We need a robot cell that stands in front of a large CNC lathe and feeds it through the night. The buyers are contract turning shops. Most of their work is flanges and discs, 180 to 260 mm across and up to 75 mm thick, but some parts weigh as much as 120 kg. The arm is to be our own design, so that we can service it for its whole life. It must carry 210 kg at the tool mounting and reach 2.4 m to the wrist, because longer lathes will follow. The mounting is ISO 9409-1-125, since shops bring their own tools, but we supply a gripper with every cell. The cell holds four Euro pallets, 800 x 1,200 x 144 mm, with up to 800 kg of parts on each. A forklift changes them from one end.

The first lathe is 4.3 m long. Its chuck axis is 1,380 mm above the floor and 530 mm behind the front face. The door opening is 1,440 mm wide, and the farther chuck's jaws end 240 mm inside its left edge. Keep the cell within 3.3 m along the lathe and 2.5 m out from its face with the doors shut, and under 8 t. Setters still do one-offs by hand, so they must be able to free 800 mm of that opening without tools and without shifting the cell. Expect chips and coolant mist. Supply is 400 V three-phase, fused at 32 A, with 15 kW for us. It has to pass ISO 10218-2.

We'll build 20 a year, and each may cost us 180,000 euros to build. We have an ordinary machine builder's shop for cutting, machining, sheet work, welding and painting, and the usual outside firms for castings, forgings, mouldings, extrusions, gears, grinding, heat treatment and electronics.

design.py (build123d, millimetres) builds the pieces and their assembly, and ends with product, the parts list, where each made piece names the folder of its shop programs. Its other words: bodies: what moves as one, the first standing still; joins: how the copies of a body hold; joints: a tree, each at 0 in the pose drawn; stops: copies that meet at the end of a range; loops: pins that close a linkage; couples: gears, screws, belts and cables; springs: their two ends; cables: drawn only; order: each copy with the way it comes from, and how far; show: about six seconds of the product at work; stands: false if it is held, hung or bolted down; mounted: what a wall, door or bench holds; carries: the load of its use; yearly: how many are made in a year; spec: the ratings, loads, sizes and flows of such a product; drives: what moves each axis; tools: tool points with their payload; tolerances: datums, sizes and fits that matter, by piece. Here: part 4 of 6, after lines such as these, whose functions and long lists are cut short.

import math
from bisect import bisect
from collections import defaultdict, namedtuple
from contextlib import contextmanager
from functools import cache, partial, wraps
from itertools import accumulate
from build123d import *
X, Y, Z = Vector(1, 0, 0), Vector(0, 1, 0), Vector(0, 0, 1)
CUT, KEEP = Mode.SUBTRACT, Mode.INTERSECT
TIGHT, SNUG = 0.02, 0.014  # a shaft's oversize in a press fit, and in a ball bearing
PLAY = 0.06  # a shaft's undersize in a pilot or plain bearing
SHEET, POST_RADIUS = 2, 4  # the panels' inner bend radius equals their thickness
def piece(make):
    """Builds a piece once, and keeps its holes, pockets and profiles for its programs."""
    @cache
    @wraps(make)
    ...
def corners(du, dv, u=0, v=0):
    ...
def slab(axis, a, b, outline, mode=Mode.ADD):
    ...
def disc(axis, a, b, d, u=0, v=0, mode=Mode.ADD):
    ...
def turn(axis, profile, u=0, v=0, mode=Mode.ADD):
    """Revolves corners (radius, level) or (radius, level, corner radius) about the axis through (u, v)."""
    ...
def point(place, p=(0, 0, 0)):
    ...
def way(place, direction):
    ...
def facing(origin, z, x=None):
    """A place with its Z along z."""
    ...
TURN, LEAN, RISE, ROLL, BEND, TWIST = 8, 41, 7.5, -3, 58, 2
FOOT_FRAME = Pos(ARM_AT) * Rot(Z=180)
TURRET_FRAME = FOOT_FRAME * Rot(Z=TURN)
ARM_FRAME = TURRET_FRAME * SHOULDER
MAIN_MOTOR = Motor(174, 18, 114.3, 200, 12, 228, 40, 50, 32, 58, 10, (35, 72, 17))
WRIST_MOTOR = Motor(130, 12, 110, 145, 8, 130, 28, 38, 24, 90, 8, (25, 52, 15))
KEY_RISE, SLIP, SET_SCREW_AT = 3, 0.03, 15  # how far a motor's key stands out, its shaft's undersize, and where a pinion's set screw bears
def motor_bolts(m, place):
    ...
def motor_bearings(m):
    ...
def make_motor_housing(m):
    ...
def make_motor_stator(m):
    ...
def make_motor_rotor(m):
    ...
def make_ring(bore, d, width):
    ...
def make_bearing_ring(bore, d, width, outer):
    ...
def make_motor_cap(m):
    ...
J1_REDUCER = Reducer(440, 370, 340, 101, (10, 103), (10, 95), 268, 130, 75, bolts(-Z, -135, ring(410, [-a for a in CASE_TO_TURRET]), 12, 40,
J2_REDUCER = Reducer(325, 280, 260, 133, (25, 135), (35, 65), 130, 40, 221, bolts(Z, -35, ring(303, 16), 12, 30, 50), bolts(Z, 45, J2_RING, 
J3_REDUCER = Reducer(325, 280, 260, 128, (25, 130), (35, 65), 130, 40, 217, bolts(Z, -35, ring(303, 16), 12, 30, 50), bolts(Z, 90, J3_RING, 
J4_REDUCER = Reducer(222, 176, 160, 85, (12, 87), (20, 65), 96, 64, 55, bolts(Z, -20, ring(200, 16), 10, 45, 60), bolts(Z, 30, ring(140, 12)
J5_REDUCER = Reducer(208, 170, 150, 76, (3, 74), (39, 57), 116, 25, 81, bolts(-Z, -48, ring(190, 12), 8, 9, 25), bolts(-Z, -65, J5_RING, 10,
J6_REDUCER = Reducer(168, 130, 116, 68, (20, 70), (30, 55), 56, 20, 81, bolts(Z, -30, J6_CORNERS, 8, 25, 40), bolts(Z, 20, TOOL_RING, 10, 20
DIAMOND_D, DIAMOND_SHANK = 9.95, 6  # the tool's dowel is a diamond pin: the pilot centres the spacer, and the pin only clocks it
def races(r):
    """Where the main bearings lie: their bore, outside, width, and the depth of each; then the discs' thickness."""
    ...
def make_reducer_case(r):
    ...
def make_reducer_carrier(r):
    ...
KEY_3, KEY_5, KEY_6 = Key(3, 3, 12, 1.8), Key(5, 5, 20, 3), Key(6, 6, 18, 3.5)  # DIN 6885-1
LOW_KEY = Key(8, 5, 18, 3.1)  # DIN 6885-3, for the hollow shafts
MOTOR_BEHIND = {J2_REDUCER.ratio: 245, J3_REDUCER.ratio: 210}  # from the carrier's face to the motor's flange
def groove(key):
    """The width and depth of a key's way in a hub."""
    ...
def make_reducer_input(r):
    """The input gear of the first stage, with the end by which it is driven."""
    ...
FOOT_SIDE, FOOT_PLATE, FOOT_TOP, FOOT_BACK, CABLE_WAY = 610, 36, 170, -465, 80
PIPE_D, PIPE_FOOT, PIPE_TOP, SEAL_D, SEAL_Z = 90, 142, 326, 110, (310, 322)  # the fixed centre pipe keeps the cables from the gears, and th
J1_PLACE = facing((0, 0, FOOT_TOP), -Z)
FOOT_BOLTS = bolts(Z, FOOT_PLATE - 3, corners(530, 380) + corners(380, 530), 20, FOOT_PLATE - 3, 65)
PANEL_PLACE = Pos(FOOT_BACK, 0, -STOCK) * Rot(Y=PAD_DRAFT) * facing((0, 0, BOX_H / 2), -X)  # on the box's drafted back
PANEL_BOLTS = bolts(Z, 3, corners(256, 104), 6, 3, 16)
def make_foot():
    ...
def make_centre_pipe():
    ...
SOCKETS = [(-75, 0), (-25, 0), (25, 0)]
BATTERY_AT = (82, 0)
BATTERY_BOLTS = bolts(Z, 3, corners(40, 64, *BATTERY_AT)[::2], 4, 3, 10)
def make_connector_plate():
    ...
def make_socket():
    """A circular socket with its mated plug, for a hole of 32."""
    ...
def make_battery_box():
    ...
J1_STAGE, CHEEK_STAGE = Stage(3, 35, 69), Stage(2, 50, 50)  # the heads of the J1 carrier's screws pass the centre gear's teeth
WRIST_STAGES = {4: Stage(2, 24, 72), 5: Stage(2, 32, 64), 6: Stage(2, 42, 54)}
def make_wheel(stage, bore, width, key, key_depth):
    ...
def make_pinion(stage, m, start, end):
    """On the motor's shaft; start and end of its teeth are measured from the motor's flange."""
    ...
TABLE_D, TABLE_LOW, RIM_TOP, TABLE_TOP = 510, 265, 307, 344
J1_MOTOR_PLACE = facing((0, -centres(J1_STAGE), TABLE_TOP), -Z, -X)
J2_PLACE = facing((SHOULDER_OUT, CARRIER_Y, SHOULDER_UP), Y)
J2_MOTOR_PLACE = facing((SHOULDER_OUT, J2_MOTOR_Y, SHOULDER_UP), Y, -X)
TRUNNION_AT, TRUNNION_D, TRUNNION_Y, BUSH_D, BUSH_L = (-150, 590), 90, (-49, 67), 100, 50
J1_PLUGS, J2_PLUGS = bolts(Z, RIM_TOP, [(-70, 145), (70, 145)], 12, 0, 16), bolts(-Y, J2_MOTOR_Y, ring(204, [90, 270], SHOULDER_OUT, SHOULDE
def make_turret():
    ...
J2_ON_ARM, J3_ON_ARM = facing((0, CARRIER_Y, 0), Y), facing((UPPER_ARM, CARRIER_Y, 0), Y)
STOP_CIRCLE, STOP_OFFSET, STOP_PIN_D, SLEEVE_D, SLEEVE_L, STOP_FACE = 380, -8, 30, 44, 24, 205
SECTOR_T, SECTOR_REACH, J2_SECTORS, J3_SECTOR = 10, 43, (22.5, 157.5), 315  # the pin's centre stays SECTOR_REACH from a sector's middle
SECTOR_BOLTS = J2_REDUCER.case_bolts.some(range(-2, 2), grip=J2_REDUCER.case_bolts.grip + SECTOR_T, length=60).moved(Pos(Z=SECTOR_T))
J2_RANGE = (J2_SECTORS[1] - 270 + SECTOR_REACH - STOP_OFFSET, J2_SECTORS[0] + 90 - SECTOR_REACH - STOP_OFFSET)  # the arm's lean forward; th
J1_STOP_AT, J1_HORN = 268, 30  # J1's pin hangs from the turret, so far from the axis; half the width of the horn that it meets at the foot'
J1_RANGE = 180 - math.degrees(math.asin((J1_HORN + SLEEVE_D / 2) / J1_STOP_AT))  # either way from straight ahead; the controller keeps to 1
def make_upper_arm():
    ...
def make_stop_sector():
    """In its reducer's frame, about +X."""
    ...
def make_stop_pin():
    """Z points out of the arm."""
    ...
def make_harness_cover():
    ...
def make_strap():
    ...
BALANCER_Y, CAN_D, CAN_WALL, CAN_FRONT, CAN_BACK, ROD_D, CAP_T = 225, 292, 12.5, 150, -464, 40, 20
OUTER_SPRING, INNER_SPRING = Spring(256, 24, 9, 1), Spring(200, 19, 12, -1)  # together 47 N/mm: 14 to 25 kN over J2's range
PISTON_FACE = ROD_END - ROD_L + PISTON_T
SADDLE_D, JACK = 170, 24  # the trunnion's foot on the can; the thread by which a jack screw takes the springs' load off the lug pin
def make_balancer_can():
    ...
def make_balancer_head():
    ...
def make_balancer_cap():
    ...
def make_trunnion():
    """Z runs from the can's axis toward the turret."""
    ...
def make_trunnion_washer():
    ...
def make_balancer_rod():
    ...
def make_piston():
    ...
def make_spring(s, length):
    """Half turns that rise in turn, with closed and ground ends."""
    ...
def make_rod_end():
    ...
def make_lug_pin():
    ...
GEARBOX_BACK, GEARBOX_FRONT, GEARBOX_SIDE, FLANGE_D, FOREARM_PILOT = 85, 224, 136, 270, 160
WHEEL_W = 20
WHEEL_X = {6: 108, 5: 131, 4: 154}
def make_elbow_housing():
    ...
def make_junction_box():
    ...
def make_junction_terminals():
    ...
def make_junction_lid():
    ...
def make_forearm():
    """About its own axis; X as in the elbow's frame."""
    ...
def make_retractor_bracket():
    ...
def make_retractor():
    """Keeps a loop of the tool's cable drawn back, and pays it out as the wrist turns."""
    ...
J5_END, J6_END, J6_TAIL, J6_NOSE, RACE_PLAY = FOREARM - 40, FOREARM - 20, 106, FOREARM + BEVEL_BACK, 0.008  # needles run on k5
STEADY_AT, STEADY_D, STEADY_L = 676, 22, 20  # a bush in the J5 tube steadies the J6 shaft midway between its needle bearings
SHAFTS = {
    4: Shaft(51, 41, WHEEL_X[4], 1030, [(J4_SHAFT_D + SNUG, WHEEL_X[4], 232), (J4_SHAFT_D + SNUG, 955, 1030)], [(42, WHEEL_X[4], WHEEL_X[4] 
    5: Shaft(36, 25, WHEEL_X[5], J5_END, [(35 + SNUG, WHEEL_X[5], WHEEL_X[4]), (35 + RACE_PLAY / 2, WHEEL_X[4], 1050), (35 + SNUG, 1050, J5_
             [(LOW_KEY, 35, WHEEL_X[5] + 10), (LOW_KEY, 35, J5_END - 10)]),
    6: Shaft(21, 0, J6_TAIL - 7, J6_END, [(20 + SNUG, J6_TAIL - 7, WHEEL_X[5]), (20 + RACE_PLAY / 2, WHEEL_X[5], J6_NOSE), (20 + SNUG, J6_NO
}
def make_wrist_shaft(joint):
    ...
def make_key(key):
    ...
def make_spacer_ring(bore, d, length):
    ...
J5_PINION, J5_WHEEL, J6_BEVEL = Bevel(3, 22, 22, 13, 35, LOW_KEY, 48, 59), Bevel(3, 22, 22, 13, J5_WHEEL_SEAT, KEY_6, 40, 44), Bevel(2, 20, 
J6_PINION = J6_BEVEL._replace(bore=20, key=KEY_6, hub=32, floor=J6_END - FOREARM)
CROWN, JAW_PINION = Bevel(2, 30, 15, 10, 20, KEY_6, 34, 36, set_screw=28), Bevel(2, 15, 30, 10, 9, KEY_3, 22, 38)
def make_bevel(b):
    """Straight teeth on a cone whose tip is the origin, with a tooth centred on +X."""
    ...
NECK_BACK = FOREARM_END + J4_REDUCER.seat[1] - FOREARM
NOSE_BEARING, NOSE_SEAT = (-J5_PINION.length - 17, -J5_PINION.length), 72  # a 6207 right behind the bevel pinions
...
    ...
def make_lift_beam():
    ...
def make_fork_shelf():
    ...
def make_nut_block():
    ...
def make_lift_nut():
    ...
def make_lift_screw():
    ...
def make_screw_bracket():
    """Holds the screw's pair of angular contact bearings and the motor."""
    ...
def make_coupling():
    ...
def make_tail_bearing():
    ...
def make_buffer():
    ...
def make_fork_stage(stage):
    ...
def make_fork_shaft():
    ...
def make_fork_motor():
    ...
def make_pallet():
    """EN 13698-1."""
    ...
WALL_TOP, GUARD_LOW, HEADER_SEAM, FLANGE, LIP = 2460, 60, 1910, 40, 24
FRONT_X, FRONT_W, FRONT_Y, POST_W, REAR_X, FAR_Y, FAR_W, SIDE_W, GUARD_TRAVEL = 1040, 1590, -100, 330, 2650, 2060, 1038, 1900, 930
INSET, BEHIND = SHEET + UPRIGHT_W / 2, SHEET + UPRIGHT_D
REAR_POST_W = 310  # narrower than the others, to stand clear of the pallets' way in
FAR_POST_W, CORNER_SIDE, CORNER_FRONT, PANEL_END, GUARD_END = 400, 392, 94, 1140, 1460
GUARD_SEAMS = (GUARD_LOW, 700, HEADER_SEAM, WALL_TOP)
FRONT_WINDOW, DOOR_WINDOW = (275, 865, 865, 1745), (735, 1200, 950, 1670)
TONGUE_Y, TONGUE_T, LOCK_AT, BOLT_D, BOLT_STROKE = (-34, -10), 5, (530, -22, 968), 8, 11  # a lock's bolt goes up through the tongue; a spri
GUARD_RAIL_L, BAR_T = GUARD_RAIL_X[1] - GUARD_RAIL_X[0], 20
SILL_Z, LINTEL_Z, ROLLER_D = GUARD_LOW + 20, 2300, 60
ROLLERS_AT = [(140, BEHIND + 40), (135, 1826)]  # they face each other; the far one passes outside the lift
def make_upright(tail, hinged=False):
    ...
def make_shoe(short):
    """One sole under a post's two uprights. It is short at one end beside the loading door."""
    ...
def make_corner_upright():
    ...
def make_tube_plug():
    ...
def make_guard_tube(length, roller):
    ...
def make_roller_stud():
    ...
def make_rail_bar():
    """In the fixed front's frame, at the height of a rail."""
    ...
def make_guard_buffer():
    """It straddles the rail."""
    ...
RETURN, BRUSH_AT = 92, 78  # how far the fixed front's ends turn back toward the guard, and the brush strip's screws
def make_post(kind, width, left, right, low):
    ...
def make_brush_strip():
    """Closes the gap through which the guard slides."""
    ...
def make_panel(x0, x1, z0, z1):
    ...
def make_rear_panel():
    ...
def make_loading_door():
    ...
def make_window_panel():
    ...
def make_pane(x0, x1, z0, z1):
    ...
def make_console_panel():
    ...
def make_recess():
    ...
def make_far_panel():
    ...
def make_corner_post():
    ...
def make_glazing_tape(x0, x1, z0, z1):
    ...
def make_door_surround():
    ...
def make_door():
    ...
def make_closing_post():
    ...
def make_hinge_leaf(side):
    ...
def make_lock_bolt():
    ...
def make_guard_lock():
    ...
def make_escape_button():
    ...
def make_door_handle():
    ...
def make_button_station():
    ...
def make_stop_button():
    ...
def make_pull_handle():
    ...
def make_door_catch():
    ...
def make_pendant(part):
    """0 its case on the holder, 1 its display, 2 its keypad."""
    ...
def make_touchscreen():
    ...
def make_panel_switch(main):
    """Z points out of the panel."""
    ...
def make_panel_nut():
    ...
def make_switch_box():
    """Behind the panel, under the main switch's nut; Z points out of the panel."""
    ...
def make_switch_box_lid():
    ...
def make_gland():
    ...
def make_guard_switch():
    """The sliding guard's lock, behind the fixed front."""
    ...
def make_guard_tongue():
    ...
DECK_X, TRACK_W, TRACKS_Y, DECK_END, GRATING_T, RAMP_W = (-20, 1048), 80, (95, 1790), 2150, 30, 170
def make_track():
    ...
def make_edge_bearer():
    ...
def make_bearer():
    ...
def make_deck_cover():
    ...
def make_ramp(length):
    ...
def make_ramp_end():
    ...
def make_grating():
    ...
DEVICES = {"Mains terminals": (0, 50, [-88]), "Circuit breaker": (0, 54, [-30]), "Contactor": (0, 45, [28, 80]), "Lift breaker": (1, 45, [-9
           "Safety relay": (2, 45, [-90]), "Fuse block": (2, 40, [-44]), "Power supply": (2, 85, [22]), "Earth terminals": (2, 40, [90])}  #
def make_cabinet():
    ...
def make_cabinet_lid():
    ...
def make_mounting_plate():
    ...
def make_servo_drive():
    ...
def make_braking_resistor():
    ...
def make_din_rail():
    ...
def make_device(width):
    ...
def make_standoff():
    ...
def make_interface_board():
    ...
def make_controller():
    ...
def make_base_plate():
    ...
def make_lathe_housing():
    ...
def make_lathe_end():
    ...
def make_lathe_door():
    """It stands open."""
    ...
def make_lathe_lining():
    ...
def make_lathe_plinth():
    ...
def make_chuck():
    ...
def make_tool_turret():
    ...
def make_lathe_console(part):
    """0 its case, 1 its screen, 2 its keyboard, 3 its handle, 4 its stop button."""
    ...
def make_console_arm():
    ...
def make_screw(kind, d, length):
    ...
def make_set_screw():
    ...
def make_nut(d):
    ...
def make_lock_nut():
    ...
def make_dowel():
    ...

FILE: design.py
@piece
def make_diamond_pin():
    """Its head lies below z = 0, and is relieved to two lands on the Y axis."""
    r, shank = DIAMOND_D / 2, (DIAMOND_SHANK + TIGHT) / 2
    with BuildPart() as pin:
        turn(Z, [(0, -11), (r - 1, -11), (r, -9), (r, 0), (0, 0)])
        slab(Z, -11, 0, [(0, -7), (4, 0), (0, 7), (-4, 0)], KEEP)
        turn(Z, [(0, 0), (shank, 0), (shank, 11), (shank - 0.5, 12), (0, 12)])
    return pin.part


@piece
def make_lug(d):
    with BuildPart() as lug:
        slab(Z, 0, 1, [(-d, -d, d), (d, -d, d), (d, d, 3), (3, d + 6), (-3, d + 6), (-d, d, 3)])
        disc(Y, d + 5, d + 15, 6.5, 0, 3.3)
        disc(Z, 0, 1, d + 0.4, mode=CUT)
    return lug.part


# ---------------------------------------------------------------- the list of pieces

PIECES, MAKERS, UNIT_KG = {}, {}, {}
YELLOW, GREY, DARK, SLATE, BLACK = "#f7cf08 paint", "#d0d3d5 paint", "#1c1c20 paint", "#3d4552 paint", "black plastic"
STEEL, THIN, IRON, ALU = "mild steel S235", "steel DC01", "ductile iron", "aluminium 6061-T6"
ALLOY, GEAR_STEEL = "alloy steel 42CrMo4", "case-hardening steel 16MnCr5"


def made(name, material, finish, make, *sizes):
    PIECES[name] = {"folder": name.lower().replace(" ", "_"), "material": material, "finish": finish}
    MAKERS[name] = partial(make, *sizes)


def bought(name, sold_as, material, finish, kg, make, *sizes, **words):
    """kg is None for a part of a unit whose whole mass stands in UNIT_KG."""
    PIECES[name] = {"bought": sold_as, "material": material, "finish": finish, "grams": kg and round(kg * 1000, 1), **words}
    MAKERS[name] = partial(make, *sizes)


def standard(name, sold_as, finish, make, *sizes):
    PIECES[name], MAKERS[name] = {"bought": sold_as, "finish": finish}, partial(make, *sizes)
    return name


made("Foot", IRON, "#3a3b3f paint", make_foot)
made("Connector plate", STEEL, DARK, make_connector_plate)
made("Centre pipe", STEEL, "bright steel", make_centre_pipe)
made("Turret", IRON, YELLOW, make_turret)
made("Centre gear", GEAR_STEEL, "bright steel", make_wheel, J1_STAGE, J1_REDUCER.bore, 25, MAIN_MOTOR.key, KEY_RISE)
made("J1 pinion", GEAR_STEEL, "bright steel", make_pinion, J1_STAGE, MAIN_MOTOR, 39, 68)
made("Upper arm", IRON, YELLOW, make_upper_arm)
made("Stop sector", "structural steel S355", "blackened steel", make_stop_sector)
made("Stop pin", ALLOY, "blackened steel", make_stop_pin)
made("Harness cover", STEEL, YELLOW, make_harness_cover)
made("Harness strap", STEEL, YELLOW, make_strap)
made("Balancer can", "structural steel S355", YELLOW, make_balancer_can)
made("Balancer head", "structural steel S355", YELLOW, make_balancer_head)
made("Balancer cap", "structural steel S355", YELLOW, make_balancer_cap)
made("Trunnion", "structural steel S355", YELLOW, make_trunnion)
made("Trunnion washer", STEEL, "zinc steel", make_trunnion_washer)
made("Balancer rod", ALLOY, "chrome", make_balancer_rod)
made("Piston", "steel C45", "blackened steel", make_piston)
made("Lug pin", ALLOY, "blackened steel", make_lug_pin)
made("Elbow housing", IRON, YELLOW, make_elbow_housing)
made("Forearm", IRON, YELLOW, make_forearm)
made("Retractor bracket", STEEL, YELLOW, make_retractor_bracket)
for j, s in SHAFTS.items():
    made(f"J{j} shaft", ALLOY, "bright steel", make_wrist_shaft, j)
    made(f"J{j} wheel", GEAR_STEEL, "bright steel", make_wheel, WRIST_STAGES[j], s.keys[0][1], WHEEL_W, *groove(s.keys[0][0]))
    made(f"J{j} pinion", GEAR_STEEL, "bright steel", make_pinion, WRIST_STAGES[j], WRIST_MOTOR, WHEEL_X[j] - GEARBOX_BACK, WHEEL_X[j] - GEARBOX_BACK + WHEEL_W)
made("Neck sleeve", STEEL, "bright steel", make_spacer_ring, 35.2, 44, NOSE_BEARING[0] - NECK_BACK - 21)
made("Cross spacer", STEEL, "bright steel", make_spacer_ring, 20.2, 27, 6)
made("Neck", IRON, YELLOW, make_neck)
made("Head", IRON, YELLOW, make_head)
made("Cross shaft", GEAR_STEEL, "bright steel", make_cross_shaft)
made("Gear cover", "aluminium 5052-H32", YELLOW, make_gear_cover)
made("Wrist cover", ALU, YELLOW, make_wrist_cover)
made("Tool spacer", ALU, "aluminium", make_spacer)
made("Gripper base", ALU, "#d9dbdc paint", make_gripper_base)
made("Gripper back", ALU, "#d9dbdc paint", make_gripper_back)
made("Gripper end", ALU, "#d9dbdc paint", make_gripper_end)
made("Tie bar", ALU, "aluminium", make_tie_bar)
made("Gripper hood", "aluminium 5052-H32", "#d9dbdc paint", make_hood)
made("Gripper cross", "aluminium 7075-T6", DARK, make_cross)
made("Gib", "wear steel 450 HB", "blackened steel", make_gib)
made("End cap", "steel C45", "blackened steel", make_end_cap)
made("Jaw slide", ALLOY, "blackened steel", make_jaw_slide)
made("Finger", "steel C45", "blackened steel", make_finger)
made("Base plate", STEEL, DARK, make_base_plate)
made("Rack column", STEEL, GREY, make_column, True)
made("Rear column", STEEL, GREY, make_column, False)
made("Rack sole", STEEL, GREY, make_sole)
made("Rack header", STEEL, GREY, make_header)
made("Rack web", STEEL, DARK, make_rack_web)
made("Ledge", STEEL, GREY, make_ledge)
made("Pallet locator", STEEL, GREY, make_locator)
made("Arm plate", STEEL, GREY, make_arm_plate)
made("Lift back plate", STEEL, GREY, make_back_plate)
made("Lift cheek", STEEL, DARK, make_lift_cheek)
made("Lift beam", STEEL, DARK, make_lift_beam)
made("Fork shelf", STEEL, DARK, make_fork_shelf)
made("Nut block", STEEL, "blackened steel", make_nut_block)
made("Upright", STEEL, GREY, make_upright, False)
made("Tail upright", STEEL, GREY, make_upright, True)
made("Hinge upright", STEEL, GREY, make_upright, False, True)
made("Corner upright", STEEL, GREY, make_corner_upright)
made("Shoe", STEEL, GREY, make_shoe, 0)
made("Rear shoe", STEEL, GREY, make_shoe, POST_W - REAR_POST_W)
made("Front tube", STEEL, GREY, make_guard_tube, GUARD_END - CORNER_FRONT + SHEET, ROLLERS_AT[0][0] - CORNER_FRONT + SHEET)
made("Side tube", STEEL, GREY, make_guard_tube, SIDE_W - CORNER_FRONT, 0)
made("Roller lug", STEEL, GREY, make_guard_tube, 90, ROLLERS_AT[1][0] - BEHIND - 40)
made("Rail bar", STEEL, GREY, make_rail_bar)
made("Left post", THIN, GREY, make_post, "left", POST_W, RETURN, FLANGE, FLOOR)
made("Right post", THIN, GREY, make_post, "right", POST_W, FLANGE, RETURN, FLOOR)
made("Rear post", THIN, GREY, make_post, "rear", REAR_POST_W, FLANGE, FLANGE, FLOOR)
made("Hinge post", THIN, GREY, make_post, "hinge", POST_W, FLANGE, FLANGE, FLOOR)
made("Guard post", THIN, GREY, make_post, "guard", FAR_POST_W, FLANGE, FLANGE, GUARD_LOW)
made("Corner post", THIN, GREY, make_corner_post)
made("Closing post", THIN, GREY, make_closing_post)
made("Console panel", THIN, GREY, make_console_panel)
made("Pendant recess", THIN, GREY, make_recess)
made("Front header", THIN, GREY, make_panel, POST_W, FRONT_W - POST_W, HEADER_SEAM, WALL_TOP)
made("Rear panel", THIN, GREY, make_rear_panel)
made("Loading door", THIN, GREY, make_loading_door)
made("Far panel", THIN, GREY, make_far_panel)
made("Lower guard panel", THIN, GREY, make_panel, CORNER_FRONT, PANEL_END, *GUARD_SEAMS[:2])
made("Window panel", THIN, GREY, make_window_panel)
made("Upper guard panel", THIN, GREY, make_panel, CORNER_FRONT, PANEL_END, *GUARD_SEAMS[2:])
made("Door header", THIN, GREY, make_panel, FAR_POST_W, SIDE_W - CORNER_SIDE, HEADER_SEAM, WALL_TOP)
made("Door surround", THIN, GREY, make_door_surround)
made("Door", THIN, GREY, make_door)
made("Front pane", "PC", "clear", make_pane, *FRONT_WINDOW)
made("Door pane", "PC", "clear", make_pane, *DOOR_WINDOW)
made("Track", STEEL, SLATE, make_track)
made("Edge bearer", STEEL, SLATE, make_edge_bearer)
made("Bearer", STEEL, SLATE, make_bearer)
made("Deck cover", STEEL, SLATE, make_deck_cover)
RAMPS = {"Front ramp": (Pos(1045, TRACKS_Y[0] - TRACK_W / 2) * Rot(Z=180), 1035), "Side ramp": (Pos(DECK_X[0], TRACKS_Y[0] - TRACK_W / 2) * Rot(Z=90), 1705)}
for name, (_, length) in RAMPS.items():
    made(name, STEEL, SLATE, make_ramp, length)
made("Ramp end", STEEL, SLATE, make_ramp_end)
made("Mounting plate", "galvanised steel DX51D", "zinc steel", make_mounting_plate)
made("Interface board", "FR4", "green plastic", make_interface_board)

MOTORS = {"Main motor": (MAIN_MOTOR, 30, "AC servo motor 400 V 6 kW, 30 N m, 90 N m peak, 4400 rpm, 24 V brake, absolute encoder"),
          "Wrist motor": (WRIST_MOTOR, 10, "AC servo motor 400 V 2.5 kW, 12 N m, 32 N m peak, 4000 rpm, 24 V brake, absolute encoder")}
for name, (m, kg, sold_as) in MOTORS.items():
    UNIT_KG[sold_as] = (kg, f"{name} housing")
    for part, finish, *make in (("housing", DARK, make_motor_housing, m), ("stator", "copper", make_motor_stator, m), ("rotor", "bright steel", make_motor_rotor, m),
                                ("bearing", "bright steel", make_ring, *m.bearing), ("brake", "blackened steel", make_ring, 18, m.flange - 30, m.brake - 2),
                                ("encoder", "green plastic", make_ring, 17, 0.55 * m.flange, 22), ("cap", "#b3202c plastic", make_motor_cap, m)):
        bought(f"{name} {part}", sold_as, "plastic" if part == "cap" else "steel", finish, None, *make)
REDUCERS = {1: (J1_REDUCER, 80, 3600), 2: (J2_REDUCER, 57, 4900), 3: (J3_REDUCER, 55, 4900), 4: (J4_REDUCER, 14, 1400), 5: (J5_REDUCER, 13, 1400), 6: (J6_REDUCER, 9, 750)}  # kg, rated N m
for j, (r, kg, rated) in REDUCERS.items():
    bore, outside, width, _, _, thickness = races(r)
    sold_as = f"cycloidal reducer {r.flange}, {r.ratio} to 1, {rated} N m, with main bearings and lip seal"
    UNIT_KG[sold_as] = (kg, f"J{j} reducer case")
    for part, finish, *make in (("case", "#222226 paint", make_reducer_case, r), ("carrier", "blackened steel", make_reducer_carrier, r), ("input", "bright steel", make_reducer_input, r),
                                ("bearing", "bright steel", make_ring, bore, outside, width), ("disc", "ground steel", make_ring, r.waist, outside - 1, thickness),
                                ("seal", "black rubber", make_ring, r.carrier, r.carrier + 10, 7)):
        bought(f"J{j} reducer {part}", sold_as, "rubber" if part == "seal" else "steel", finish, None, *make)
BEARINGS = {"7301": (12, 37, 12, 0.06), "6804": (20, 32, 7, 0.018), "6204": (20, 47, 14, 0.11), "6204 2RS": (20, 47, 14, 0.11), "6010": (50, 80, 16, 0.26), "6207": (35, 72, 17, 0.29), "6307": (35, 80, 21, 0.46)}
for size, (d, outside, width, kg) in BEARINGS.items():
    sold_as = "angular contact ball bearing 7301 B" if size == "7301" else f"ball bearing {size}" + ", sealed on both sides" * size.endswith("2RS")
    for part, share in (("inner", 0.55), ("outer", 0.45)):
        bought(f"Bearing {size} {part}", sold_as, "bearing steel", "bright steel", kg * share, make_bearing_ring, d, outside, width, part == "outer")
bought("Needle bearing", "needle bearing HK2016", "bearing steel", "bright steel", 0.02, make_ring, 20 + PLAY, 26 + TIGHT, 16)
STEADY = "rubber-mounted plain bearing 20 x 25 x 20, sintered bronze in an NBR jacket"
bought("Steady bush", STEADY, "bronze", "bronze", 0.009, make_ring, 20 + 2 * PLAY, STEADY_D, STEADY_L)
bought("Steady jacket", STEADY, "rubber NBR", "black rubber", 0.003, make_ring, STEADY_D, SHAFTS[5].bore + 0.4, STEADY_L)
bought("Needle bearing 35", "needle bearing HK3520", "bearing steel", "bright steel", 0.04, make_ring, 35 + PLAY, 42 + TIGHT, 20)
for d, outside in ((20, 35), (35, 52)):
    bought(f"Thrust bearing {d}", f"needle thrust bearing {d} x {outside} x 3", "bearing steel", "bright steel", d / 1500, make_ring, d + 0.1, outside, 3 - PLAY)
bought("Thrust bearing 12", "thrust ball bearing 51101, 12 x 26 x 9", "bearing steel", "bright steel", 0.02, make_ring, 12, 26, 9 - PLAY)
bought("Screw bush", "bronze bush 12 x 16 x 20", "bronze", "bronze", 0.015, make_ring, 12 + PLAY / 2, 16 + 2 * TIGHT, 20)
bought("Support ring", "support ring DIN 988, 20 x 28 x 2", "spring steel", "bright steel", 0.005, make_ring, 20.1, 28, WHEEL_X[6] - J6_TAIL)
KEYS = {LOW_KEY: "Key", KEY_5: "Key 5", KEY_6: "Key 6"}
for key, name in KEYS.items():
    bought(name, "parallel key {} x {} x {}".format(*key), "steel", "bright steel", key.width * key.height * key.length * 7e-6, make_key, key)
for name, b, kg in (("J5 bevel pinion", J5_PINION, 0.33), ("J5 bevel wheel", J5_WHEEL, 0.26), ("J6 bevel pinion", J6_PINION, 0.12), ("J6 bevel", J6_BEVEL, 0.09), ("Crown gear", CROWN, 0.17), ("Jaw pinion", JAW_PINION, 0.05)):
    bought(name, f"bevel gear, module {b.module}, {b.teeth} teeth for a mate of {b.mate}, case-hardened and ground", "steel", "ground steel", kg, make_bevel, b)
bought("Pipe seal", "radial shaft seal 90 x 110 x 12", "rubber NBR", "black rubber", 0.06, make_ring, PIPE_D - 0.4, SEAL_D + 0.3, SEAL_Z[1] - SEAL_Z[0])
bought("Stop sleeve", "polyurethane buffer sleeve 30 x 44 x 24", "TPU", "black rubber", 0.025, make_ring, STOP_PIN_D - 0.4, SLEEVE_D, SLEEVE_L)
bought("Socket nut", "lock nut M32 x 1.5", "brass", "nickel", 0.02, make_lock_nut)
standard("Set screw", "ISO4026 M6x8", "blackened steel", make_set_screw)
bought("Tool dowel", "diamond locating pin, head 9.95 x 11, shank 6 p6 x 12, hardened and ground", "steel", "bright steel", 0.007, make_diamond_pin)
standard("J5 dowel", "ISO2338 10x24", "bright steel", make_dowel)
bought("Foot socket", "circular connector, size 32, 600 V 35 A, with plug", "aluminium", "aluminium", 0.3, make_socket)
bought("Battery box", "battery box with four D cells 1.5 V", "plastic", BLACK, 0.7, make_battery_box)
bought("Trunnion bush", "self-lubricating bronze bush 90 x 100 x 50", "bronze", "bronze", 0.65, make_ring, TRUNNION_D, BUSH_D + 2 * TIGHT, BUSH_L)
bought("Rod bush", "bronze bush 40 x 46 x 30", "bronze", "bronze", 0.1, make_ring, ROD_D, 46 + 2 * TIGHT, 30)
for name, s, kg, rate in (("Balancer spring", OUTER_SPRING, 27, 29), ("Inner spring", INNER_SPRING, 17, 18)):
    bought(name, f"compression spring, outside diameter {s.d}, wire {s.wire}, free length 870, {s.coils} active coils, {rate} N/mm, ends ground, shot-peened", "spring steel", "blackened steel", kg,
           make_spring, s, CAN_FRONT - 5 - PISTON_FACE)
bought("Rod end", "rod end 35, M24, maintenance-free", "steel", "zinc steel", 0.9, make_rod_end)
bought("Pin washer", "washer DIN 440, 14 x 44 x 4", "steel", "zinc steel", 0.04, make_ring, 14, 44, 4)
bought("Jack plug", "screw plug M24 with collar and hexagon socket", "steel", "blackened steel", 0.06, make_screw_plug, JACK)
bought("Cable retractor", "spring cable retractor for cable 13, 1600 of pull-out", "aluminium", DARK, 3.2, make_retractor)
bought("Cable eye", "eye bolt M8", "steel", "zinc steel", 0.04, make_cable_eye)
JUNCTION = "die-cast junction box 165 x 165 x 60 with plug-in terminal blocks, 600 V 35 A"
bought("Junction box", JUNCTION, "aluminium", YELLOW, 0.9, make_junction_box)
bought("Junction terminals", JUNCTION, "plastic", "#b8bcc0 plastic", 0.25, make_junction_terminals)
bought("Junction lid", JUNCTION, "aluminium", YELLOW, 0.2, make_junction_lid)
bought("Grease plug", "screw plug M12 with collar and hexagon socket", "steel", "blackened steel", 0.012, make_screw_plug, 12)
bought("Grease nipple", "grease nipple M6", "steel", "blackened steel", 0.003, make_grease_nipple)
JAW_SCREW, JAW_DRIVE = "ball screw 16 x 5 with nut, 13.5 kN", "servo gearmotor 400 V 750 W, right-angle planetary gearbox 20 to 1, 48 N m, 24 V brake, encoder"
bought("Jaw screw", JAW_SCREW, "bearing steel", "bright steel", 0.3, make_jaw_screw)
bought("Jaw nut", JAW_SCREW, "bearing steel", "grey steel", 0.14, make_ring, 16 + 2 * PLAY, 28 + 2 * TIGHT, NUT_L)
bought("Gripper drive", JAW_DRIVE, "steel", DARK, 7, make_gripper_drive)
bought("Gripper drive shaft", JAW_DRIVE, "steel", "bright steel", 0.22, make_gripper_drive_shaft)
bought("Tool plug", "heavy-duty connector, 10 poles 400 V 16 A, with angled hood", "aluminium", DARK, 0.4, make_tool_plug)
bought("Blind grommet", "blind grommet for a hole of 20", "rubber", "black rubber", 0.004, make_grommet, 20, END_T, 0)
for name, size, r, length, rail_kg, block_kg, rating in (("Lift", 35, RAIL_35, LIFT_RAIL_L, 9.2, 1.4, 49.5), ("Guard", 25, RAIL_25, GUARD_RAIL_L, 4, 0.5, 26.5)):
    sold_as = f"profile rail and carriages {size}, {length:.0f} long, {rating} kN"
    bought(f"{name} rail", sold_as, "bearing steel", "ground steel", rail_kg, make_rail, r, length)
    bought(f"{name} carriage", sold_as, "bearing steel", "ground steel", block_kg, make_carriage, r)
bought("End stop", "end stop for profile rails", "steel", "blackened steel", 0.25, make_end_stop)
bought("Guard buffer", "polyurethane buffer for profile rail 25, 20 long, 80 Shore A", "TPU", "black rubber", 0.017, make_guard_buffer)
LIFT_SCREW, FORKS = "ball screw 40 x 10 with nut, bearing bracket and coupling, 52.9 kN", "telescopic fork pair 1000 kg, rack drive, with servo gearmotor 400 V 1 kW, brake and encoder"
bought("Lift screw", LIFT_SCREW, "bearing steel", "blackened steel", 15, make_lift_screw)
bought("Lift nut", LIFT_SCREW, "bearing steel", "grey steel", 1.9, make_lift_nut)
bought("Screw bracket", LIFT_SCREW, "cast iron", DARK, 11, make_screw_bracket)
bought("Coupling", LIFT_SCREW, "aluminium", "aluminium", 0.6, make_coupling)
bought("Tail bearing", "flange bearing unit 25", "cast iron", DARK, 0.9, make_tail_bearing)
bought("Lift buffer", "rubber buffer 50 x 40, M10", "rubber", "black rubber", 0.15, make_buffer)
for stage, (name, kg) in enumerate((("Fork base", 42), ("Fork middle", 17), ("Fork top", 16))):
    bought(name, FORKS, "steel", "blackened steel", kg, make_fork_stage, stage)
bought("Fork shaft", FORKS, "steel", "bright steel", 7.2, make_fork_shaft)
bought("Fork pinion", FORKS, "steel", "bright steel", 0.6, make_ring, 25 + PLAY, FORK_PINION, 24 - 2 * PLAY)
bought("Pallet sensor", "photoelectric sensor M12, 24 V", "brass", "nickel", 0.03, make_sensor)
bought("Fork motor", FORKS, "steel", DARK, 16, make_fork_motor)
bought("Pallet", "plastic Euro pallet 800 x 1200", "HDPE", "#26262a plastic", 25, make_pallet, prop=True)
bought("Blank", "steel flange blank 240 x 60", "steel", "blackened steel", 19, make_ring, 80, 240, 60, prop=True)
bought("Tube plug", "tube plug 90 x 90", "PP", "#d0d3d5 plastic", 0.05, make_tube_plug)
for name, window, kg in (("Front pane tape", FRONT_WINDOW, 0.09), ("Door pane tape", DOOR_WINDOW, 0.07)):
    bought(name, "double-sided acrylic foam glazing tape, 20 wide, 2 thick", "foam", "black rubber", kg, make_glazing_tape, *window)
bought("Brush strip", "strip brush in an aluminium holder 24 x 6", "aluminium", DARK, 1, make_brush_strip)
bought("Roller stud", "guide roller 60, polyamide, with stud M12", "steel", "zinc steel", 0.15, make_roller_stud)
bought("Roller", "guide roller 60, polyamide, with stud M12", "PA6", "white plastic", 0.07, make_ring, 20 + 2 * PLAY, ROLLER_D, 24 - 2 * PLAY)
for name, side in (("Hinge door leaf", -1), ("Hinge frame leaf", 1)):
    bought(name, "surface hinge 50 x 50 with stop", "zinc", DARK, 0.05, make_hinge_leaf, side)
LOCK = "solenoid guard lock 24 V, spring to lock, 2600 N, two channels, with escape release on doors"
bought("Guard lock", LOCK, "plastic", BLACK, 0.6, make_guard_lock)

bought("Guard switch", LOCK, "plastic", "#e8c010 plastic", 0.6, make_guard_switch)
bought("Lock bolt", LOCK, "steel", "bright steel", 0.015, make_lock_bolt)
bought("Escape button", LOCK, "plastic", "#e01820 plastic", 0.01, make_escape_button)
bought("Guard tongue", "coded tongue for a guard lock, on a foot", "steel", "zinc steel", 0.4, make_guard_tongue)
bought("Door handle", "door grip with a coded tongue for a guard lock", "plastic", BLACK, 0.5, make_door_handle)
STATION, PENDANT = "control station with emergency stop, 2 NC, and two buttons", "teach pendant with emergency stop and wall holder"
bought("Button station", STATION, "plastic", "#e4e4e2 plastic", 0.2, make_button_station)
bought("Stop button", STATION, "plastic", "#e03318 plastic", 0.02, make_stop_button)
for part, (name, finish, kg) in enumerate((("Pendant", "#242226 plastic", 1.1), ("Pendant display", "#4b5563 plastic", 0.1), ("Pendant keypad", "#d8dee8 plastic", 0.05))):
    bought(name, PENDANT, "plastic", finish, kg, make_pendant, part)
bought("Pendant stop button", PENDANT, "plastic", "#e01820 plastic", 0.02, make_stop_button)
bought("Pull handle", "bow handle 150, M8", "aluminium", DARK, 0.1, make_pull_handle)
bought("Door catch", "door holder", "zinc", "zinc steel", 0.2, make_door_catch)
bought("Touchscreen", "panel computer with touchscreen, 24 V 40 W", "plastic", "#141218 plastic", 3.2, make_touchscreen)
bought("Main switch", "main switch 22 mm, three poles, 400 V 40 A", "plastic", BLACK, 0.2, make_panel_switch, True)
bought("Key switch", "panel key switch 22 mm, 2 positions, 1 NO + 1 NC", "zinc", "chrome", 0.08, make_panel_switch, False)
bought("Panel nut", "panel nut M22 x 1", "brass", "nickel", 0.01, make_panel_nut)
SWITCH_BOX = "insulating enclosure 86 x 126 x 60 with two glands and lid"
bought("Switch box", SWITCH_BOX, "plastic", "#b8bcc0 plastic", 0.25, make_switch_box)
bought("Switch box lid", SWITCH_BOX, "plastic", "#b8bcc0 plastic", 0.04, make_switch_box_lid)
bought("Cable gland", "cable gland M32 x 1.5", "brass", "nickel", 0.1, make_gland)
bought("Pendant grommet", "cable grommet 10 for a hole of 16", "rubber", "black rubber", 0.002, make_grommet, 16, SHEET, 10)
for d, outside, kg in ((6, 11, 0.0004), (8, 15, 0.0008)):
    bought(f"Earth lug {d}", f"ring cable lug M{d}", "copper", "copper", 0.004, make_lug, d)
    bought(f"Toothed washer {d}", f"toothed lock washer DIN 6798 for M{d}", "spring steel", "zinc steel", kg, make_ring, d + 0.4, outside, 1)
bought("Grating", "pressed grating 1024 x 536, bars 30 x 3", "steel", "zinc steel", 17, make_grating)
bought("Cabinet", "switch cabinet 320 x 1250 x 300", "steel", GREY, 23, make_cabinet)
bought("Cabinet lid", "vented lid for switch cabinet 320 x 1250", "steel", GREY, 6, make_cabinet_lid)
bought("Servo drive", "servo amplifier 400 V, 20 A, 60 A peak, with field bus, brake output, braking chopper and safe torque off", "aluminium", "#2a2c30 plastic", 3.2, make_servo_drive)
bought("Braking resistor", "braking resistor 47 ohm, 400 W, in an aluminium case, with thermal switch", "aluminium", "aluminium", 0.9, make_braking_resistor)
bought("DIN rail", "mounting rail 35 x 7.5", "steel", "zinc steel", 0.09, make_din_rail)
for name, sold_as, kg in (("Mains terminals", "terminal blocks 400 V 41 A with earth, clip-on", 0.1), ("Circuit breaker", "circuit breaker, three poles, 400 V 32 A, clip-on", 0.35),
                          ("Contactor", "contactor 400 V 32 A, coil 24 V, clip-on", 0.5), ("Safety relay", "safety controller 24 V, two channels, clip-on", 0.3), ("Power supply", "power supply 400 V to 24 V 20 A, clip-on", 1.1),
                          ("Lift breaker", "circuit breaker, three poles, 400 V 20 A, clip-on", 0.3), ("Branch breaker", "circuit breaker, three poles, 400 V 6 A, clip-on", 0.3),
                          ("Fuse block", "fuse block 24 V, 1 x 10 A and 7 x 4 A, clip-on", 0.15), ("Earth terminals", "earth terminal blocks, 12 ways, clip-on", 0.15)):
    bought(name, sold_as, "plastic", "#e8c010 plastic" if name == "Safety relay" else "#b8bcc0 plastic", kg, make_device, DEVICES[name][1])
bought("Standoff", "hexagon standoff M3 x 10, male and female", "brass", "brass", 0.002, make_standoff)
bought("Arm controller", "robot controller 400 V 15 kVA with six-axis servo amplifier, stop circuit, and safety-rated axis and space limits", "steel", "#d8d5c8 paint", 140, make_controller)
LATHE = "CNC lathe, the machine that is tended"
for name, finish, kg, *make in (("Lathe housing", "#dcdee2 paint", 9000, make_lathe_housing), ("Lathe end", "#dcdee2 paint", 300, make_lathe_end), ("Lathe door", "#dcdee2 paint", 70, make_lathe_door),
                                ("Lathe plinth", "#16161c paint", 2500, make_lathe_plinth), ("Lathe lining", "grey steel", 120, make_lathe_lining), ("Lathe chuck", "bright steel", 60, make_chuck),
                                ("Lathe turret", "grey steel", 250, make_tool_turret), ("Lathe console", "#1a1518 paint", 14, make_lathe_console, 0),
                                ("Lathe screen", "#dfeef6 plastic", 0.2, make_lathe_console, 1), ("Lathe keyboard", "#66747f plastic", 0.3, make_lathe_console, 2),
                                ("Lathe handle", "aluminium", 0.25, make_lathe_console, 3), ("Lathe stop button", "#e01820 plastic", 0.04, make_lathe_console, 4),
                                ("Lathe console arm", "#d2d0cc paint", 12, make_console_arm)):
    bought(name, LATHE, "steel", finish, kg, *make, prop=True)

# ---------------------------------------------------------------- copies, in the order of assembly

COPIES, BODIES, JOINS, STEPS = defaultdict(list), defaultdict(list, frame=[]), [], [[]]
JOINTS, COUPLES, DRIVES, STOPS = [], [], [], []


def copy(name, body, place=Pos()):
    COPIES[name].append(place)
    BODIES[body].append(f"{name}-{len(COPIES[name])}")
    return BODIES[body][-1]


def step(names, side=None, travel=0, then=(), **words):
    """then: further straight moves on the way out."""
    way_out = {"path": [list(move) for move in (side * travel, *then)]} if then else {"from": list(side), "travel": travel} if side else {}
    STEPS[-1].append({"put": list(names), **way_out, **words})


def put(name, body, place=Pos(), side=None, travel=0, **joins):
    """One copy in a step of its own; joins are given as kind=other copy, or a list of them."""
    name = copy(name, body, place)
    step([name], side, travel)
    for kind, others in joins.items():
        JOINS.extend([name, other, kind] for other in ([others] if isinstance(others, str) else others))
    return name


@contextmanager
def aside(name, side, travel, then=(), **words):
    STEPS.append([])
    yield
    steps = STEPS.pop()
    STEPS[-1].append({"group": name, "steps": steps})
    step(["@" + name], side, travel, then, **words)


def fasten(body, place, b, then=(), spread=0, **words):
    """spread: each screw comes in sideways over so much, toward the middle of their ring."""
    b = b.moved(place)
    name = f"{b.kind} M{b.d}x{b.length}"
    standard(name, f"{'ISO4762' if b.kind == 'Screw' else 'ISO7380'} M{b.d}x{b.length}", "blackened steel" if b.kind == "Screw" else "zinc steel", make_screw, b.kind, b.d, b.length)
    screws, middle = [copy(name, body, facing(p, b.out)) for p in b.points], sum(b.points, Vector()) / len(b.points)
    for names, moves in [([screw], [(p - middle).normalized() * spread]) for screw, p in zip(screws, b.points)] if spread else [(screws, then)]:
        step(names, b.out, b.length + 2, moves, **words)


def nuts(body, points, out, d):
    name = standard(f"Nut M{d}", f"ISO4032 M{d}", "zinc steel", make_nut, d)
    step([copy(name, body, facing(p, out)) for p in points], out, 18)


def bearing(size, place, housing_body, shaft_body, side, travel, shaft):
    """The inner ring is pressed on its shaft; the outer one slides into its seat."""
    inner, outer = copy(f"Bearing {size} inner", shaft_body, place), copy(f"Bearing {size} outer", housing_body, place)
    step([inner, outer], side, travel)
    JOINS.append([inner, shaft, "press"])


def lay_key(body, place, shaft, key, d, z):
    put(KEYS[key], body, place * Pos(d / 2, 0, z), way(place, X), 10, press=shaft)


def screw_plugs(body, place, plugs):
    plugs = plugs.moved(place)
    step([copy("Grease plug", body, facing(p, plugs.out)) for p in plugs.points], plugs.out, 16)


def joint(name, kind, on, moves, place, axis=Z, span=None, **words):
    JOINTS.append({"name": name, "type": kind, "on": on, "moves": moves, "at": list(place.position), "axis": list(way(place, axis)), **({"range": list(span)} if span else {}), **words})


def spins(body, on, place, drive, ratio, between, unit=False, axis=Z):
    """A shaft on a hinge of its own that follows another joint."""
    joint(body, "hinge", on, body, place, axis)
    COUPLES.append({"follows": body, "drive": drive, "ratio": ratio, "between": between, **({"unit": True} if unit else {})})


def in_mesh(place, teeth, other, other_teeth):
    """The place turned about its Z until its teeth lie in the other gear's gaps. A bevel's Z points to the tip of its cone."""
    def phase(a, b, count):
        p = point(a.inverse(), point(b, -Z))
        return math.atan2(p.Y, p.X) * count / math.tau
    same = -1 if way(place, Z).dot(way(other, Z)) < -0.5 else 1
    return place * Rot(Z=(phase(place, other, teeth) + same * phase(other, place, other_teeth) - 0.5) % 1 * 360 / teeth)


def motor(size, body, place, rotor_body, rotor_place, side=None, travel=0):
    m = MOTORS[size][0]
    back = -m.body - m.brake
    parts = [copy(f"{size} {part}", body, place * Pos(Z=z)) for part, z in
             [("housing", 0), ("stator", 0), *(("bearing", z) for z in motor_bearings(m)), ("brake", back), ("encoder", back - 22), ("cap", back)]]
    parts.append(copy(f"{size} rotor", rotor_body, rotor_place))
    step(parts, side, travel)
    return parts[1], parts[-1]


def set_screw(body, m, rotor, z, travel):
    """It bears on the motor's shaft, opposite the key."""
    put("Set screw", body, rotor * facing((-(m.shaft - SLIP) / 2 - 8, 0, z), -X), way(rotor, -X), travel)


def pinion(j, m, rotor):
    put(f"J{j} pinion", f"J{j} rotor", rotor, way(rotor, Z), m.reach + 5)
    set_screw(f"J{j} rotor", m, rotor, SET_SCREW_AT, 12)


def reducer(j, case_body, case, carrier_body, carrier, input_body, input_place, side=None, travel=0):
    r = REDUCERS[j][0]
    _, _, width, first, second, thickness = races(r)
    parts = [copy(f"J{j} reducer case", case_body, case), copy(f"J{j} reducer seal", case_body, case * Pos(Z=-r.case[0] - 8)), copy(f"J{j} reducer carrier", carrier_body, carrier),
             *(copy(f"J{j} reducer bearing", carrier_body, carrier * Pos(Z=-depth - width)) for depth in (first, second)),
             *(copy(f"J{j} reducer disc", carrier_body, carrier * Pos(Z=2 + k * (thickness + 1) - second)) for k in range(2)), copy(f"J{j} reducer input", input_body, input_place)]
    step(parts, side, travel)


def drive(name, by, rated, peak, speed, **words):
    DRIVES.append({"joint": name, "by": list(by), "rated": rated, "peak": peak, "speed": speed, "brake": True, **words})


def lock(name, body, place, at, side):
    """A guard lock with its bolt, which the controller draws before the guard can open. Gives that move, for a joint and for a step."""
    case, bolt = copy(name, body, place), copy("Lock bolt", f"bolt {len(COPIES['Lock bolt']) + 1}", place * Pos(at))
    step([case, bolt, *([copy("Escape button", body, place)] if name == "Guard lock" else [])], side, 50)
    moves = f"bolt {len(COPIES['Lock bolt'])}"
    joint(moves, "slide", body, moves, place * Pos(at), Z, (-BOLT_STROKE, 0))
    STOPS.extend({"joint": moves, "at": end, "between": [bolt, case]} for end in (-BOLT_STROKE, 0))
    drive(moves, (case, bolt), 10, 20, 100, brake=False)
    return {moves: -BOLT_STROKE}, {bolt: list(way(place, -Z) * BOLT_STROKE)}


def earth(place, b):
    for name, below in (("Earth lug", 2), ("Toothed washer", 1)):
        put(f"{name} {b.d}", "frame", place * facing(b.points[0] - b.out * below, b.out), way(place, b.out), 10)
    fasten("frame", place, b)


def build_store():
    with aside("rack", Z, 100):
        webs = [copy("Rack web", "frame", Pos(RACK_X, RACK_Y + side * COLUMN_Y)) for side in (-1, 1)]
        step(webs)
        for portal, near, name in zip(PORTALS, (webs, webs[::-1]), ("Rack column", "Rear column")):
            columns = [put(name, "frame", portal * Pos(0, side * COLUMN_Y), way(portal, -X), 30, weld=web) for side, web in zip((-1, 1), near)]
            put("Rack header", "frame", portal, Z, 30, weld=columns)
            for side, column in zip((-1, 1), columns):
                put("Rack sole", "frame", portal * Pos(0, side * COLUMN_Y, FLOOR + SOLE_T / 2) * Rot(X=90 + 90 * side), -Z, 30, weld=column)
    for portal in PORTALS:
        for side in (-1, 1):
            fasten("frame", Pos(), sole_bolts(portal, side), [way(portal, X) * 150])
    ledges = defaultdict(list)
    for z in LEVELS:
        for side in (-1, 1):
            place = facing((RACK_X, RACK_Y + side * RACK_CLEAR / 2, z), Y * -side, X * -side)
            with aside(f"ledge {len(COPIES['Ledge']) + 1}", Y * -side, 40):
                ledges[z].append(put("Ledge", "frame", place))
                put("Pallet locator", "frame", place, Z, 20, weld=ledges[z][-1])
            fasten("frame", place, LEDGE_BOLTS)
    step([copy("Pallet sensor", "frame", facing((RACK_X, RACK_Y - COLUMN_Y + WEB_T / 2, z + SENSOR_UP), Y)) for z in LEVELS], Y, 40, [X * 900])
    put("Pallet sensor", "frame", Pos(*BARRIER_AT, FLOOR), Z, 20)
    for x, y in BUFFERS_AT:
        put("Lift buffer", "frame", Pos(x, y, FLOOR), Z, 25)
    blocks = []
    for y in (RACK_Y - COLUMN_Y, RACK_Y + COLUMN_Y):
        blocks += (pair := [facing((RAIL_X, y, LIFT_MID + s * BLOCKS_APART / 2), -X, Z) for s in (-1, 1)])
        carriages, row = [copy("Lift carriage", "lift", p) for p in pair], rail_bolts(RAIL_35, LIFT_RAIL_L)
        step([copy("Lift rail", "frame", lift_rail(y)), *carriages], -X, 50)
        covered = [k for k, p in enumerate(row.moved(lift_rail(y)).points) if any(abs(p.Z - q.position.Z) < RAIL_35.block_l / 2 + 10 for q in pair)]
        fasten("frame", lift_rail(y), row.some(k for k in range(len(row.points)) if k not in covered))
        fasten("frame", lift_rail(y), row.some(covered), aside={name: [0, 0, -BLOCKS_APART / 2] for name in carriages})
        put("End stop", "frame", lift_stop(y), -X, 50)
        fasten("frame", lift_stop(y), STOP_BOLT)
    with aside("lift", -X, 20, [Z * 900]):
        shelf = put("Fork shelf", "lift", FORK_FRAME)
        beams = [put("Lift beam", "lift", Pos(x, RACK_Y, BEAM_TOP), X * s, 30, weld=shelf) for x, s in zip(BEAMS_X, (-1, 1))]
        for s, side in zip((-1, 1), SIDES):
            cheek = put("Lift cheek", "lift", Pos(0, RACK_Y + s * COLUMN_Y), Y * s, 30, weld=beams)
            put("Lift back plate", "lift", side, X, 30, weld=cheek)
        for side, at in zip(SIDES, SCREWS_AT):
            put("Nut block", "lift", at * Pos(Z=LIFT_MID), X, 30)
            fasten("lift", side, NUT_BLOCK_BOLTS)
    for place in blocks:
        fasten("lift", place, carriage_bolts(RAIL_35, BACK_PLATE_T))
    forks = [FORK_FRAME * Pos(0, y) for y in (-FORK_Y, FORK_Y)]
    pinions = [p * facing((x, 21 + PLAY, PINION_Z), Y) for p in forks for x in (-PINION_X, PINION_X)]
    step([copy("Fork motor", "lift", FORK_FRAME), copy("Fork shaft", "fork shaft", FORK_FRAME), *(copy("Fork pinion", f"fork pinion {k}", p) for k, p in enumerate(pinions, 1)),
          *(copy(name, body, p) for k, p in enumerate(forks, 1) for name, body in (("Fork base", "lift"), ("Fork middle", f"fork middle {k}"), ("Fork top", f"fork top {k}")))], Z, 300)
    for place, b in ((forks[0], FORK_BOLTS), (forks[1], FORK_BOLTS), (FORK_FRAME, FORK_MOTOR_BOLTS)):
        fasten("lift", place, b)
    put("Arm plate", "frame", Pos(), Z, 100)
    for row in PLATE_BOLTS:
        fasten("frame", Pos(), row)
    put("Pallet sensor", "frame", facing((*BARRIER_AT, PLATE_LOW), -Z), -Z, 20)
    joint("lift", "slide", "frame", "lift", Pos(RAIL_X, RACK_Y - COLUMN_Y, LIFT_MID), Z, LIFT_RANGE)
    for k, at in enumerate(SCREWS_AT, 1):
        body, top = f"lift screw {k}", at * facing(Z * BRACKET_TOP, -Z)
        put("Tail bearing", "frame", at, Z, 50)
        fasten("frame", at, TAIL_BEARING_BOLTS)
        step([copy("Screw bracket", "frame", at), copy("Lift screw", body, at), copy("Coupling", body, at), copy("Lift nut", "lift", at * Pos(Z=LIFT_MID))], Z, 1700)
        fasten("frame", at, BRACKET_BOLTS)
        fasten("lift", at * Pos(Z=LIFT_MID), NUT_BOLTS)
        by = motor("Main motor", "frame", top, body, top, Z, 80)
        fasten("frame", Pos(), motor_bolts(MAIN_MOTOR, top))
        set_screw(body, MAIN_MOTOR, top, BRACKET_TOP - COUPLING_SCREW_Z, 120)
        spins(body, "frame", at * Pos(Z=1680), "lift", -360 / LIFT_LEAD, [f"Lift screw-{k}", f"Lift nut-{k}"], True)
        if k == 1:
            drive("lift", by, 24000, 60000, 250)  # two motors as a gantry
    for k, (name, place) in enumerate(zip(("forks", "fork middle 2"), forks), 1):
        joint(name, "slide", "lift", f"fork middle {k}", place, X, (-FORK_STROKE / 2, FORK_STROKE / 2))
        joint(f"fork top {k}", "slide", f"fork middle {k}", f"fork top {k}", place, X, (-FORK_STROKE / 2, FORK_STROKE / 2))
        COUPLES.append({"follows": f"fork top {k}", "drive": name, "ratio": 1, "between": [f"Fork top-{k}", f"Fork middle-{k}"], "unit": True})
    spins("fork pinion 1", "lift", pinions[0], "forks", 360 / (math.pi * FORK_PINION), ["Fork pinion-1", "Fork middle-1"], True)
    spins("fork shaft", "lift", FORK_FRAME * Pos(Z=FORK_AXLE), "fork pinion 1", -FORK_PINION / FORK_WHEEL, ["Fork shaft-1", "Fork pinion-1"], True, Y)
    for k, place in enumerate(pinions[1:], 2):
        spins(f"fork pinion {k}", "lift", place, "fork shaft", -FORK_WHEEL / FORK_PINION, [f"Fork pinion-{k}", "Fork shaft-1"], True)
    COUPLES.append({"follows": "fork middle 2", "drive": "fork pinion 3", "ratio": math.pi * FORK_PINION / 360, "between": ["Fork middle-2", "Fork pinion-3"], "unit": True})
    drive("forks", ("Fork motor-1", "Fork shaft-1"), 4000, 9000, 200)
    STOPS.extend([{"joint": "lift", "at": LIFT_RANGE[0], "between": ["Lift beam-2", "Lift buffer-1"]}, {"joint": "lift", "at": LIFT_RANGE[1], "between": ["Lift carriage-2", "End stop-1"]}])
    for z in LEVELS:
        with aside(f"pallet at {z}", Z, LOCATOR_H + 5, [X * 900]):
            pallet = put("Pallet", "frame", Pos(RACK_X, RACK_Y, z))
            for x, y in corners(330, 600):
                put("Blank", "frame", Pos(RACK_X + x, RACK_Y + y, z + 144), Z, 20, rests=pallet)
        JOINS.extend([pallet, ledge, "rests"] for ledge in ledges[z])


def fasten_case(body, place, r, sectors):
    """A reducer's case, with the stop sectors under some of its screws."""
    count, under = len(r.case_bolts.points), set()
    for angle in sectors:
        put("Stop sector", body, place * Rot(Z=angle), way(place, Z), 40)
        fasten(body, place * Rot(Z=angle), SECTOR_BOLTS)
        under |= {(round(angle * count / 360) + k) % count for k in range(-2, 2)}
    fasten(body, place, r.case_bolts.some(k for k in range(count) if k not in under))


def build_base_axes():
    up, left = Z, way(TURRET_FRAME, Y)
    with aside("foot", up, 100):
        put("Centre pipe", "frame", FOOT_FRAME, up, 50, press=put("Foot", "frame", FOOT_FRAME))
    fasten("frame", FOOT_FRAME, FOOT_BOLTS)
    panel = FOOT_FRAME * PANEL_PLACE
    out = way(panel, Z)
    with aside("connector plate", out, 150):
        put("Connector plate", "frame", panel)
        put("Battery box", "frame", panel * Pos(BATTERY_AT), -out, 20)
        fasten("frame", panel, BATTERY_BOLTS)
        for at in SOCKETS:
            put("Foot socket", "frame", panel * Pos(at), out, 30)
            put("Socket nut", "frame", panel * Pos(*at, -6), -out, 30)
    fasten("frame", panel, PANEL_BOLTS)

    j1 = FOOT_FRAME * J1_PLACE
    case_place, gear = TURRET_FRAME * J1_PLACE, TURRET_FRAME * J1_PLACE * Pos(Z=-133)
    with aside("J1 reducer", up, 180):  # the anvil reaches the input through the carrier's bore
        reducer(1, "turret", case_place, "frame", j1, "J1 gear", case_place)
        put("Centre gear", "J1 gear", gear, up, 60, press="J1 reducer input-1")
    fasten("frame", j1, J1_REDUCER.carrier_bolts)
    with aside("turret", up, 90):
        turret = put("Turret", "turret", TURRET_FRAME)
        put("Pipe seal", "turret", TURRET_FRAME * Pos(Z=SEAL_Z[0]), -up, 80, press=turret)
        under = TURRET_FRAME * facing((J1_STOP_AT, 0, TABLE_LOW), -Z)
        with aside("J1 stop pin", -up, 80):
            stop = put("Stop pin", "turret", under)
            put("Stop sleeve", "turret", under, up, 60, press=stop)
        JOINS.append([stop, turret, "press"])
        for plugs in (J1_PLUGS, J2_PLUGS):
            screw_plugs("turret", TURRET_FRAME, plugs)
    fasten("turret", case_place, J1_REDUCER.case_bolts)
    place = TURRET_FRAME * J1_MOTOR_PLACE
    rotor = in_mesh(place, J1_STAGE.pinion, gear, J1_STAGE.wheel)
    with aside("J1 motor", up, 90):
        by = motor("Main motor", "turret", place, "J1 rotor", rotor)
        pinion(1, MAIN_MOTOR, rotor)
    fasten("turret", Pos(), motor_bolts(MAIN_MOTOR, place))
    joint("J1", "hinge", "frame", "turret", FOOT_FRAME * Pos(Z=FOOT_TOP + 50), Z, (-J1_RANGE - TURN, J1_RANGE - TURN))
    STOPS.extend({"joint": "J1", "at": end - TURN, "between": ["Stop sleeve-1", "Foot-1"]} for end in (-J1_RANGE, J1_RANGE))
    spins("J1 gear", "turret", gear, "J1", J1_REDUCER.ratio, ["J1 reducer input-1", "J1 reducer carrier-1"], True)
    spins("J1 rotor", "turret", rotor, "J1 gear", -J1_STAGE.wheel / J1_STAGE.pinion, ["J1 pinion-1", "Centre gear-1"])
    drive("J1", by, 3300, 8000, 120)

    j2, place = TURRET_FRAME * J2_PLACE, TURRET_FRAME * J2_MOTOR_PLACE
    reducer(2, "turret", j2, "upper arm", ARM_FRAME * J2_ON_ARM, "J2 rotor", place * Pos(Z=MOTOR_BEHIND[J2_REDUCER.ratio]), left, 220)
    fasten_case("turret", j2, J2_REDUCER, J2_SECTORS)
    by = motor("Main motor", "turret", place, "J2 rotor", place, -left, 80)
    fasten("turret", Pos(), motor_bolts(MAIN_MOTOR, place))
    joint("J2", "hinge", "turret", "upper arm", j2 * Pos(Z=-60), Z, [LEAN + end for end in J2_RANGE])
    STOPS.extend({"joint": "J2", "at": LEAN + end, "between": ["Stop sleeve-2", f"Stop sector-{k}"]} for k, end in zip((2, 1), J2_RANGE))
    spins("J2 rotor", "turret", place, "J2", J2_REDUCER.ratio, ["J2 reducer input-1", "J2 reducer carrier-1"], True)
    drive("J2", by, 4900, 12000, 105)
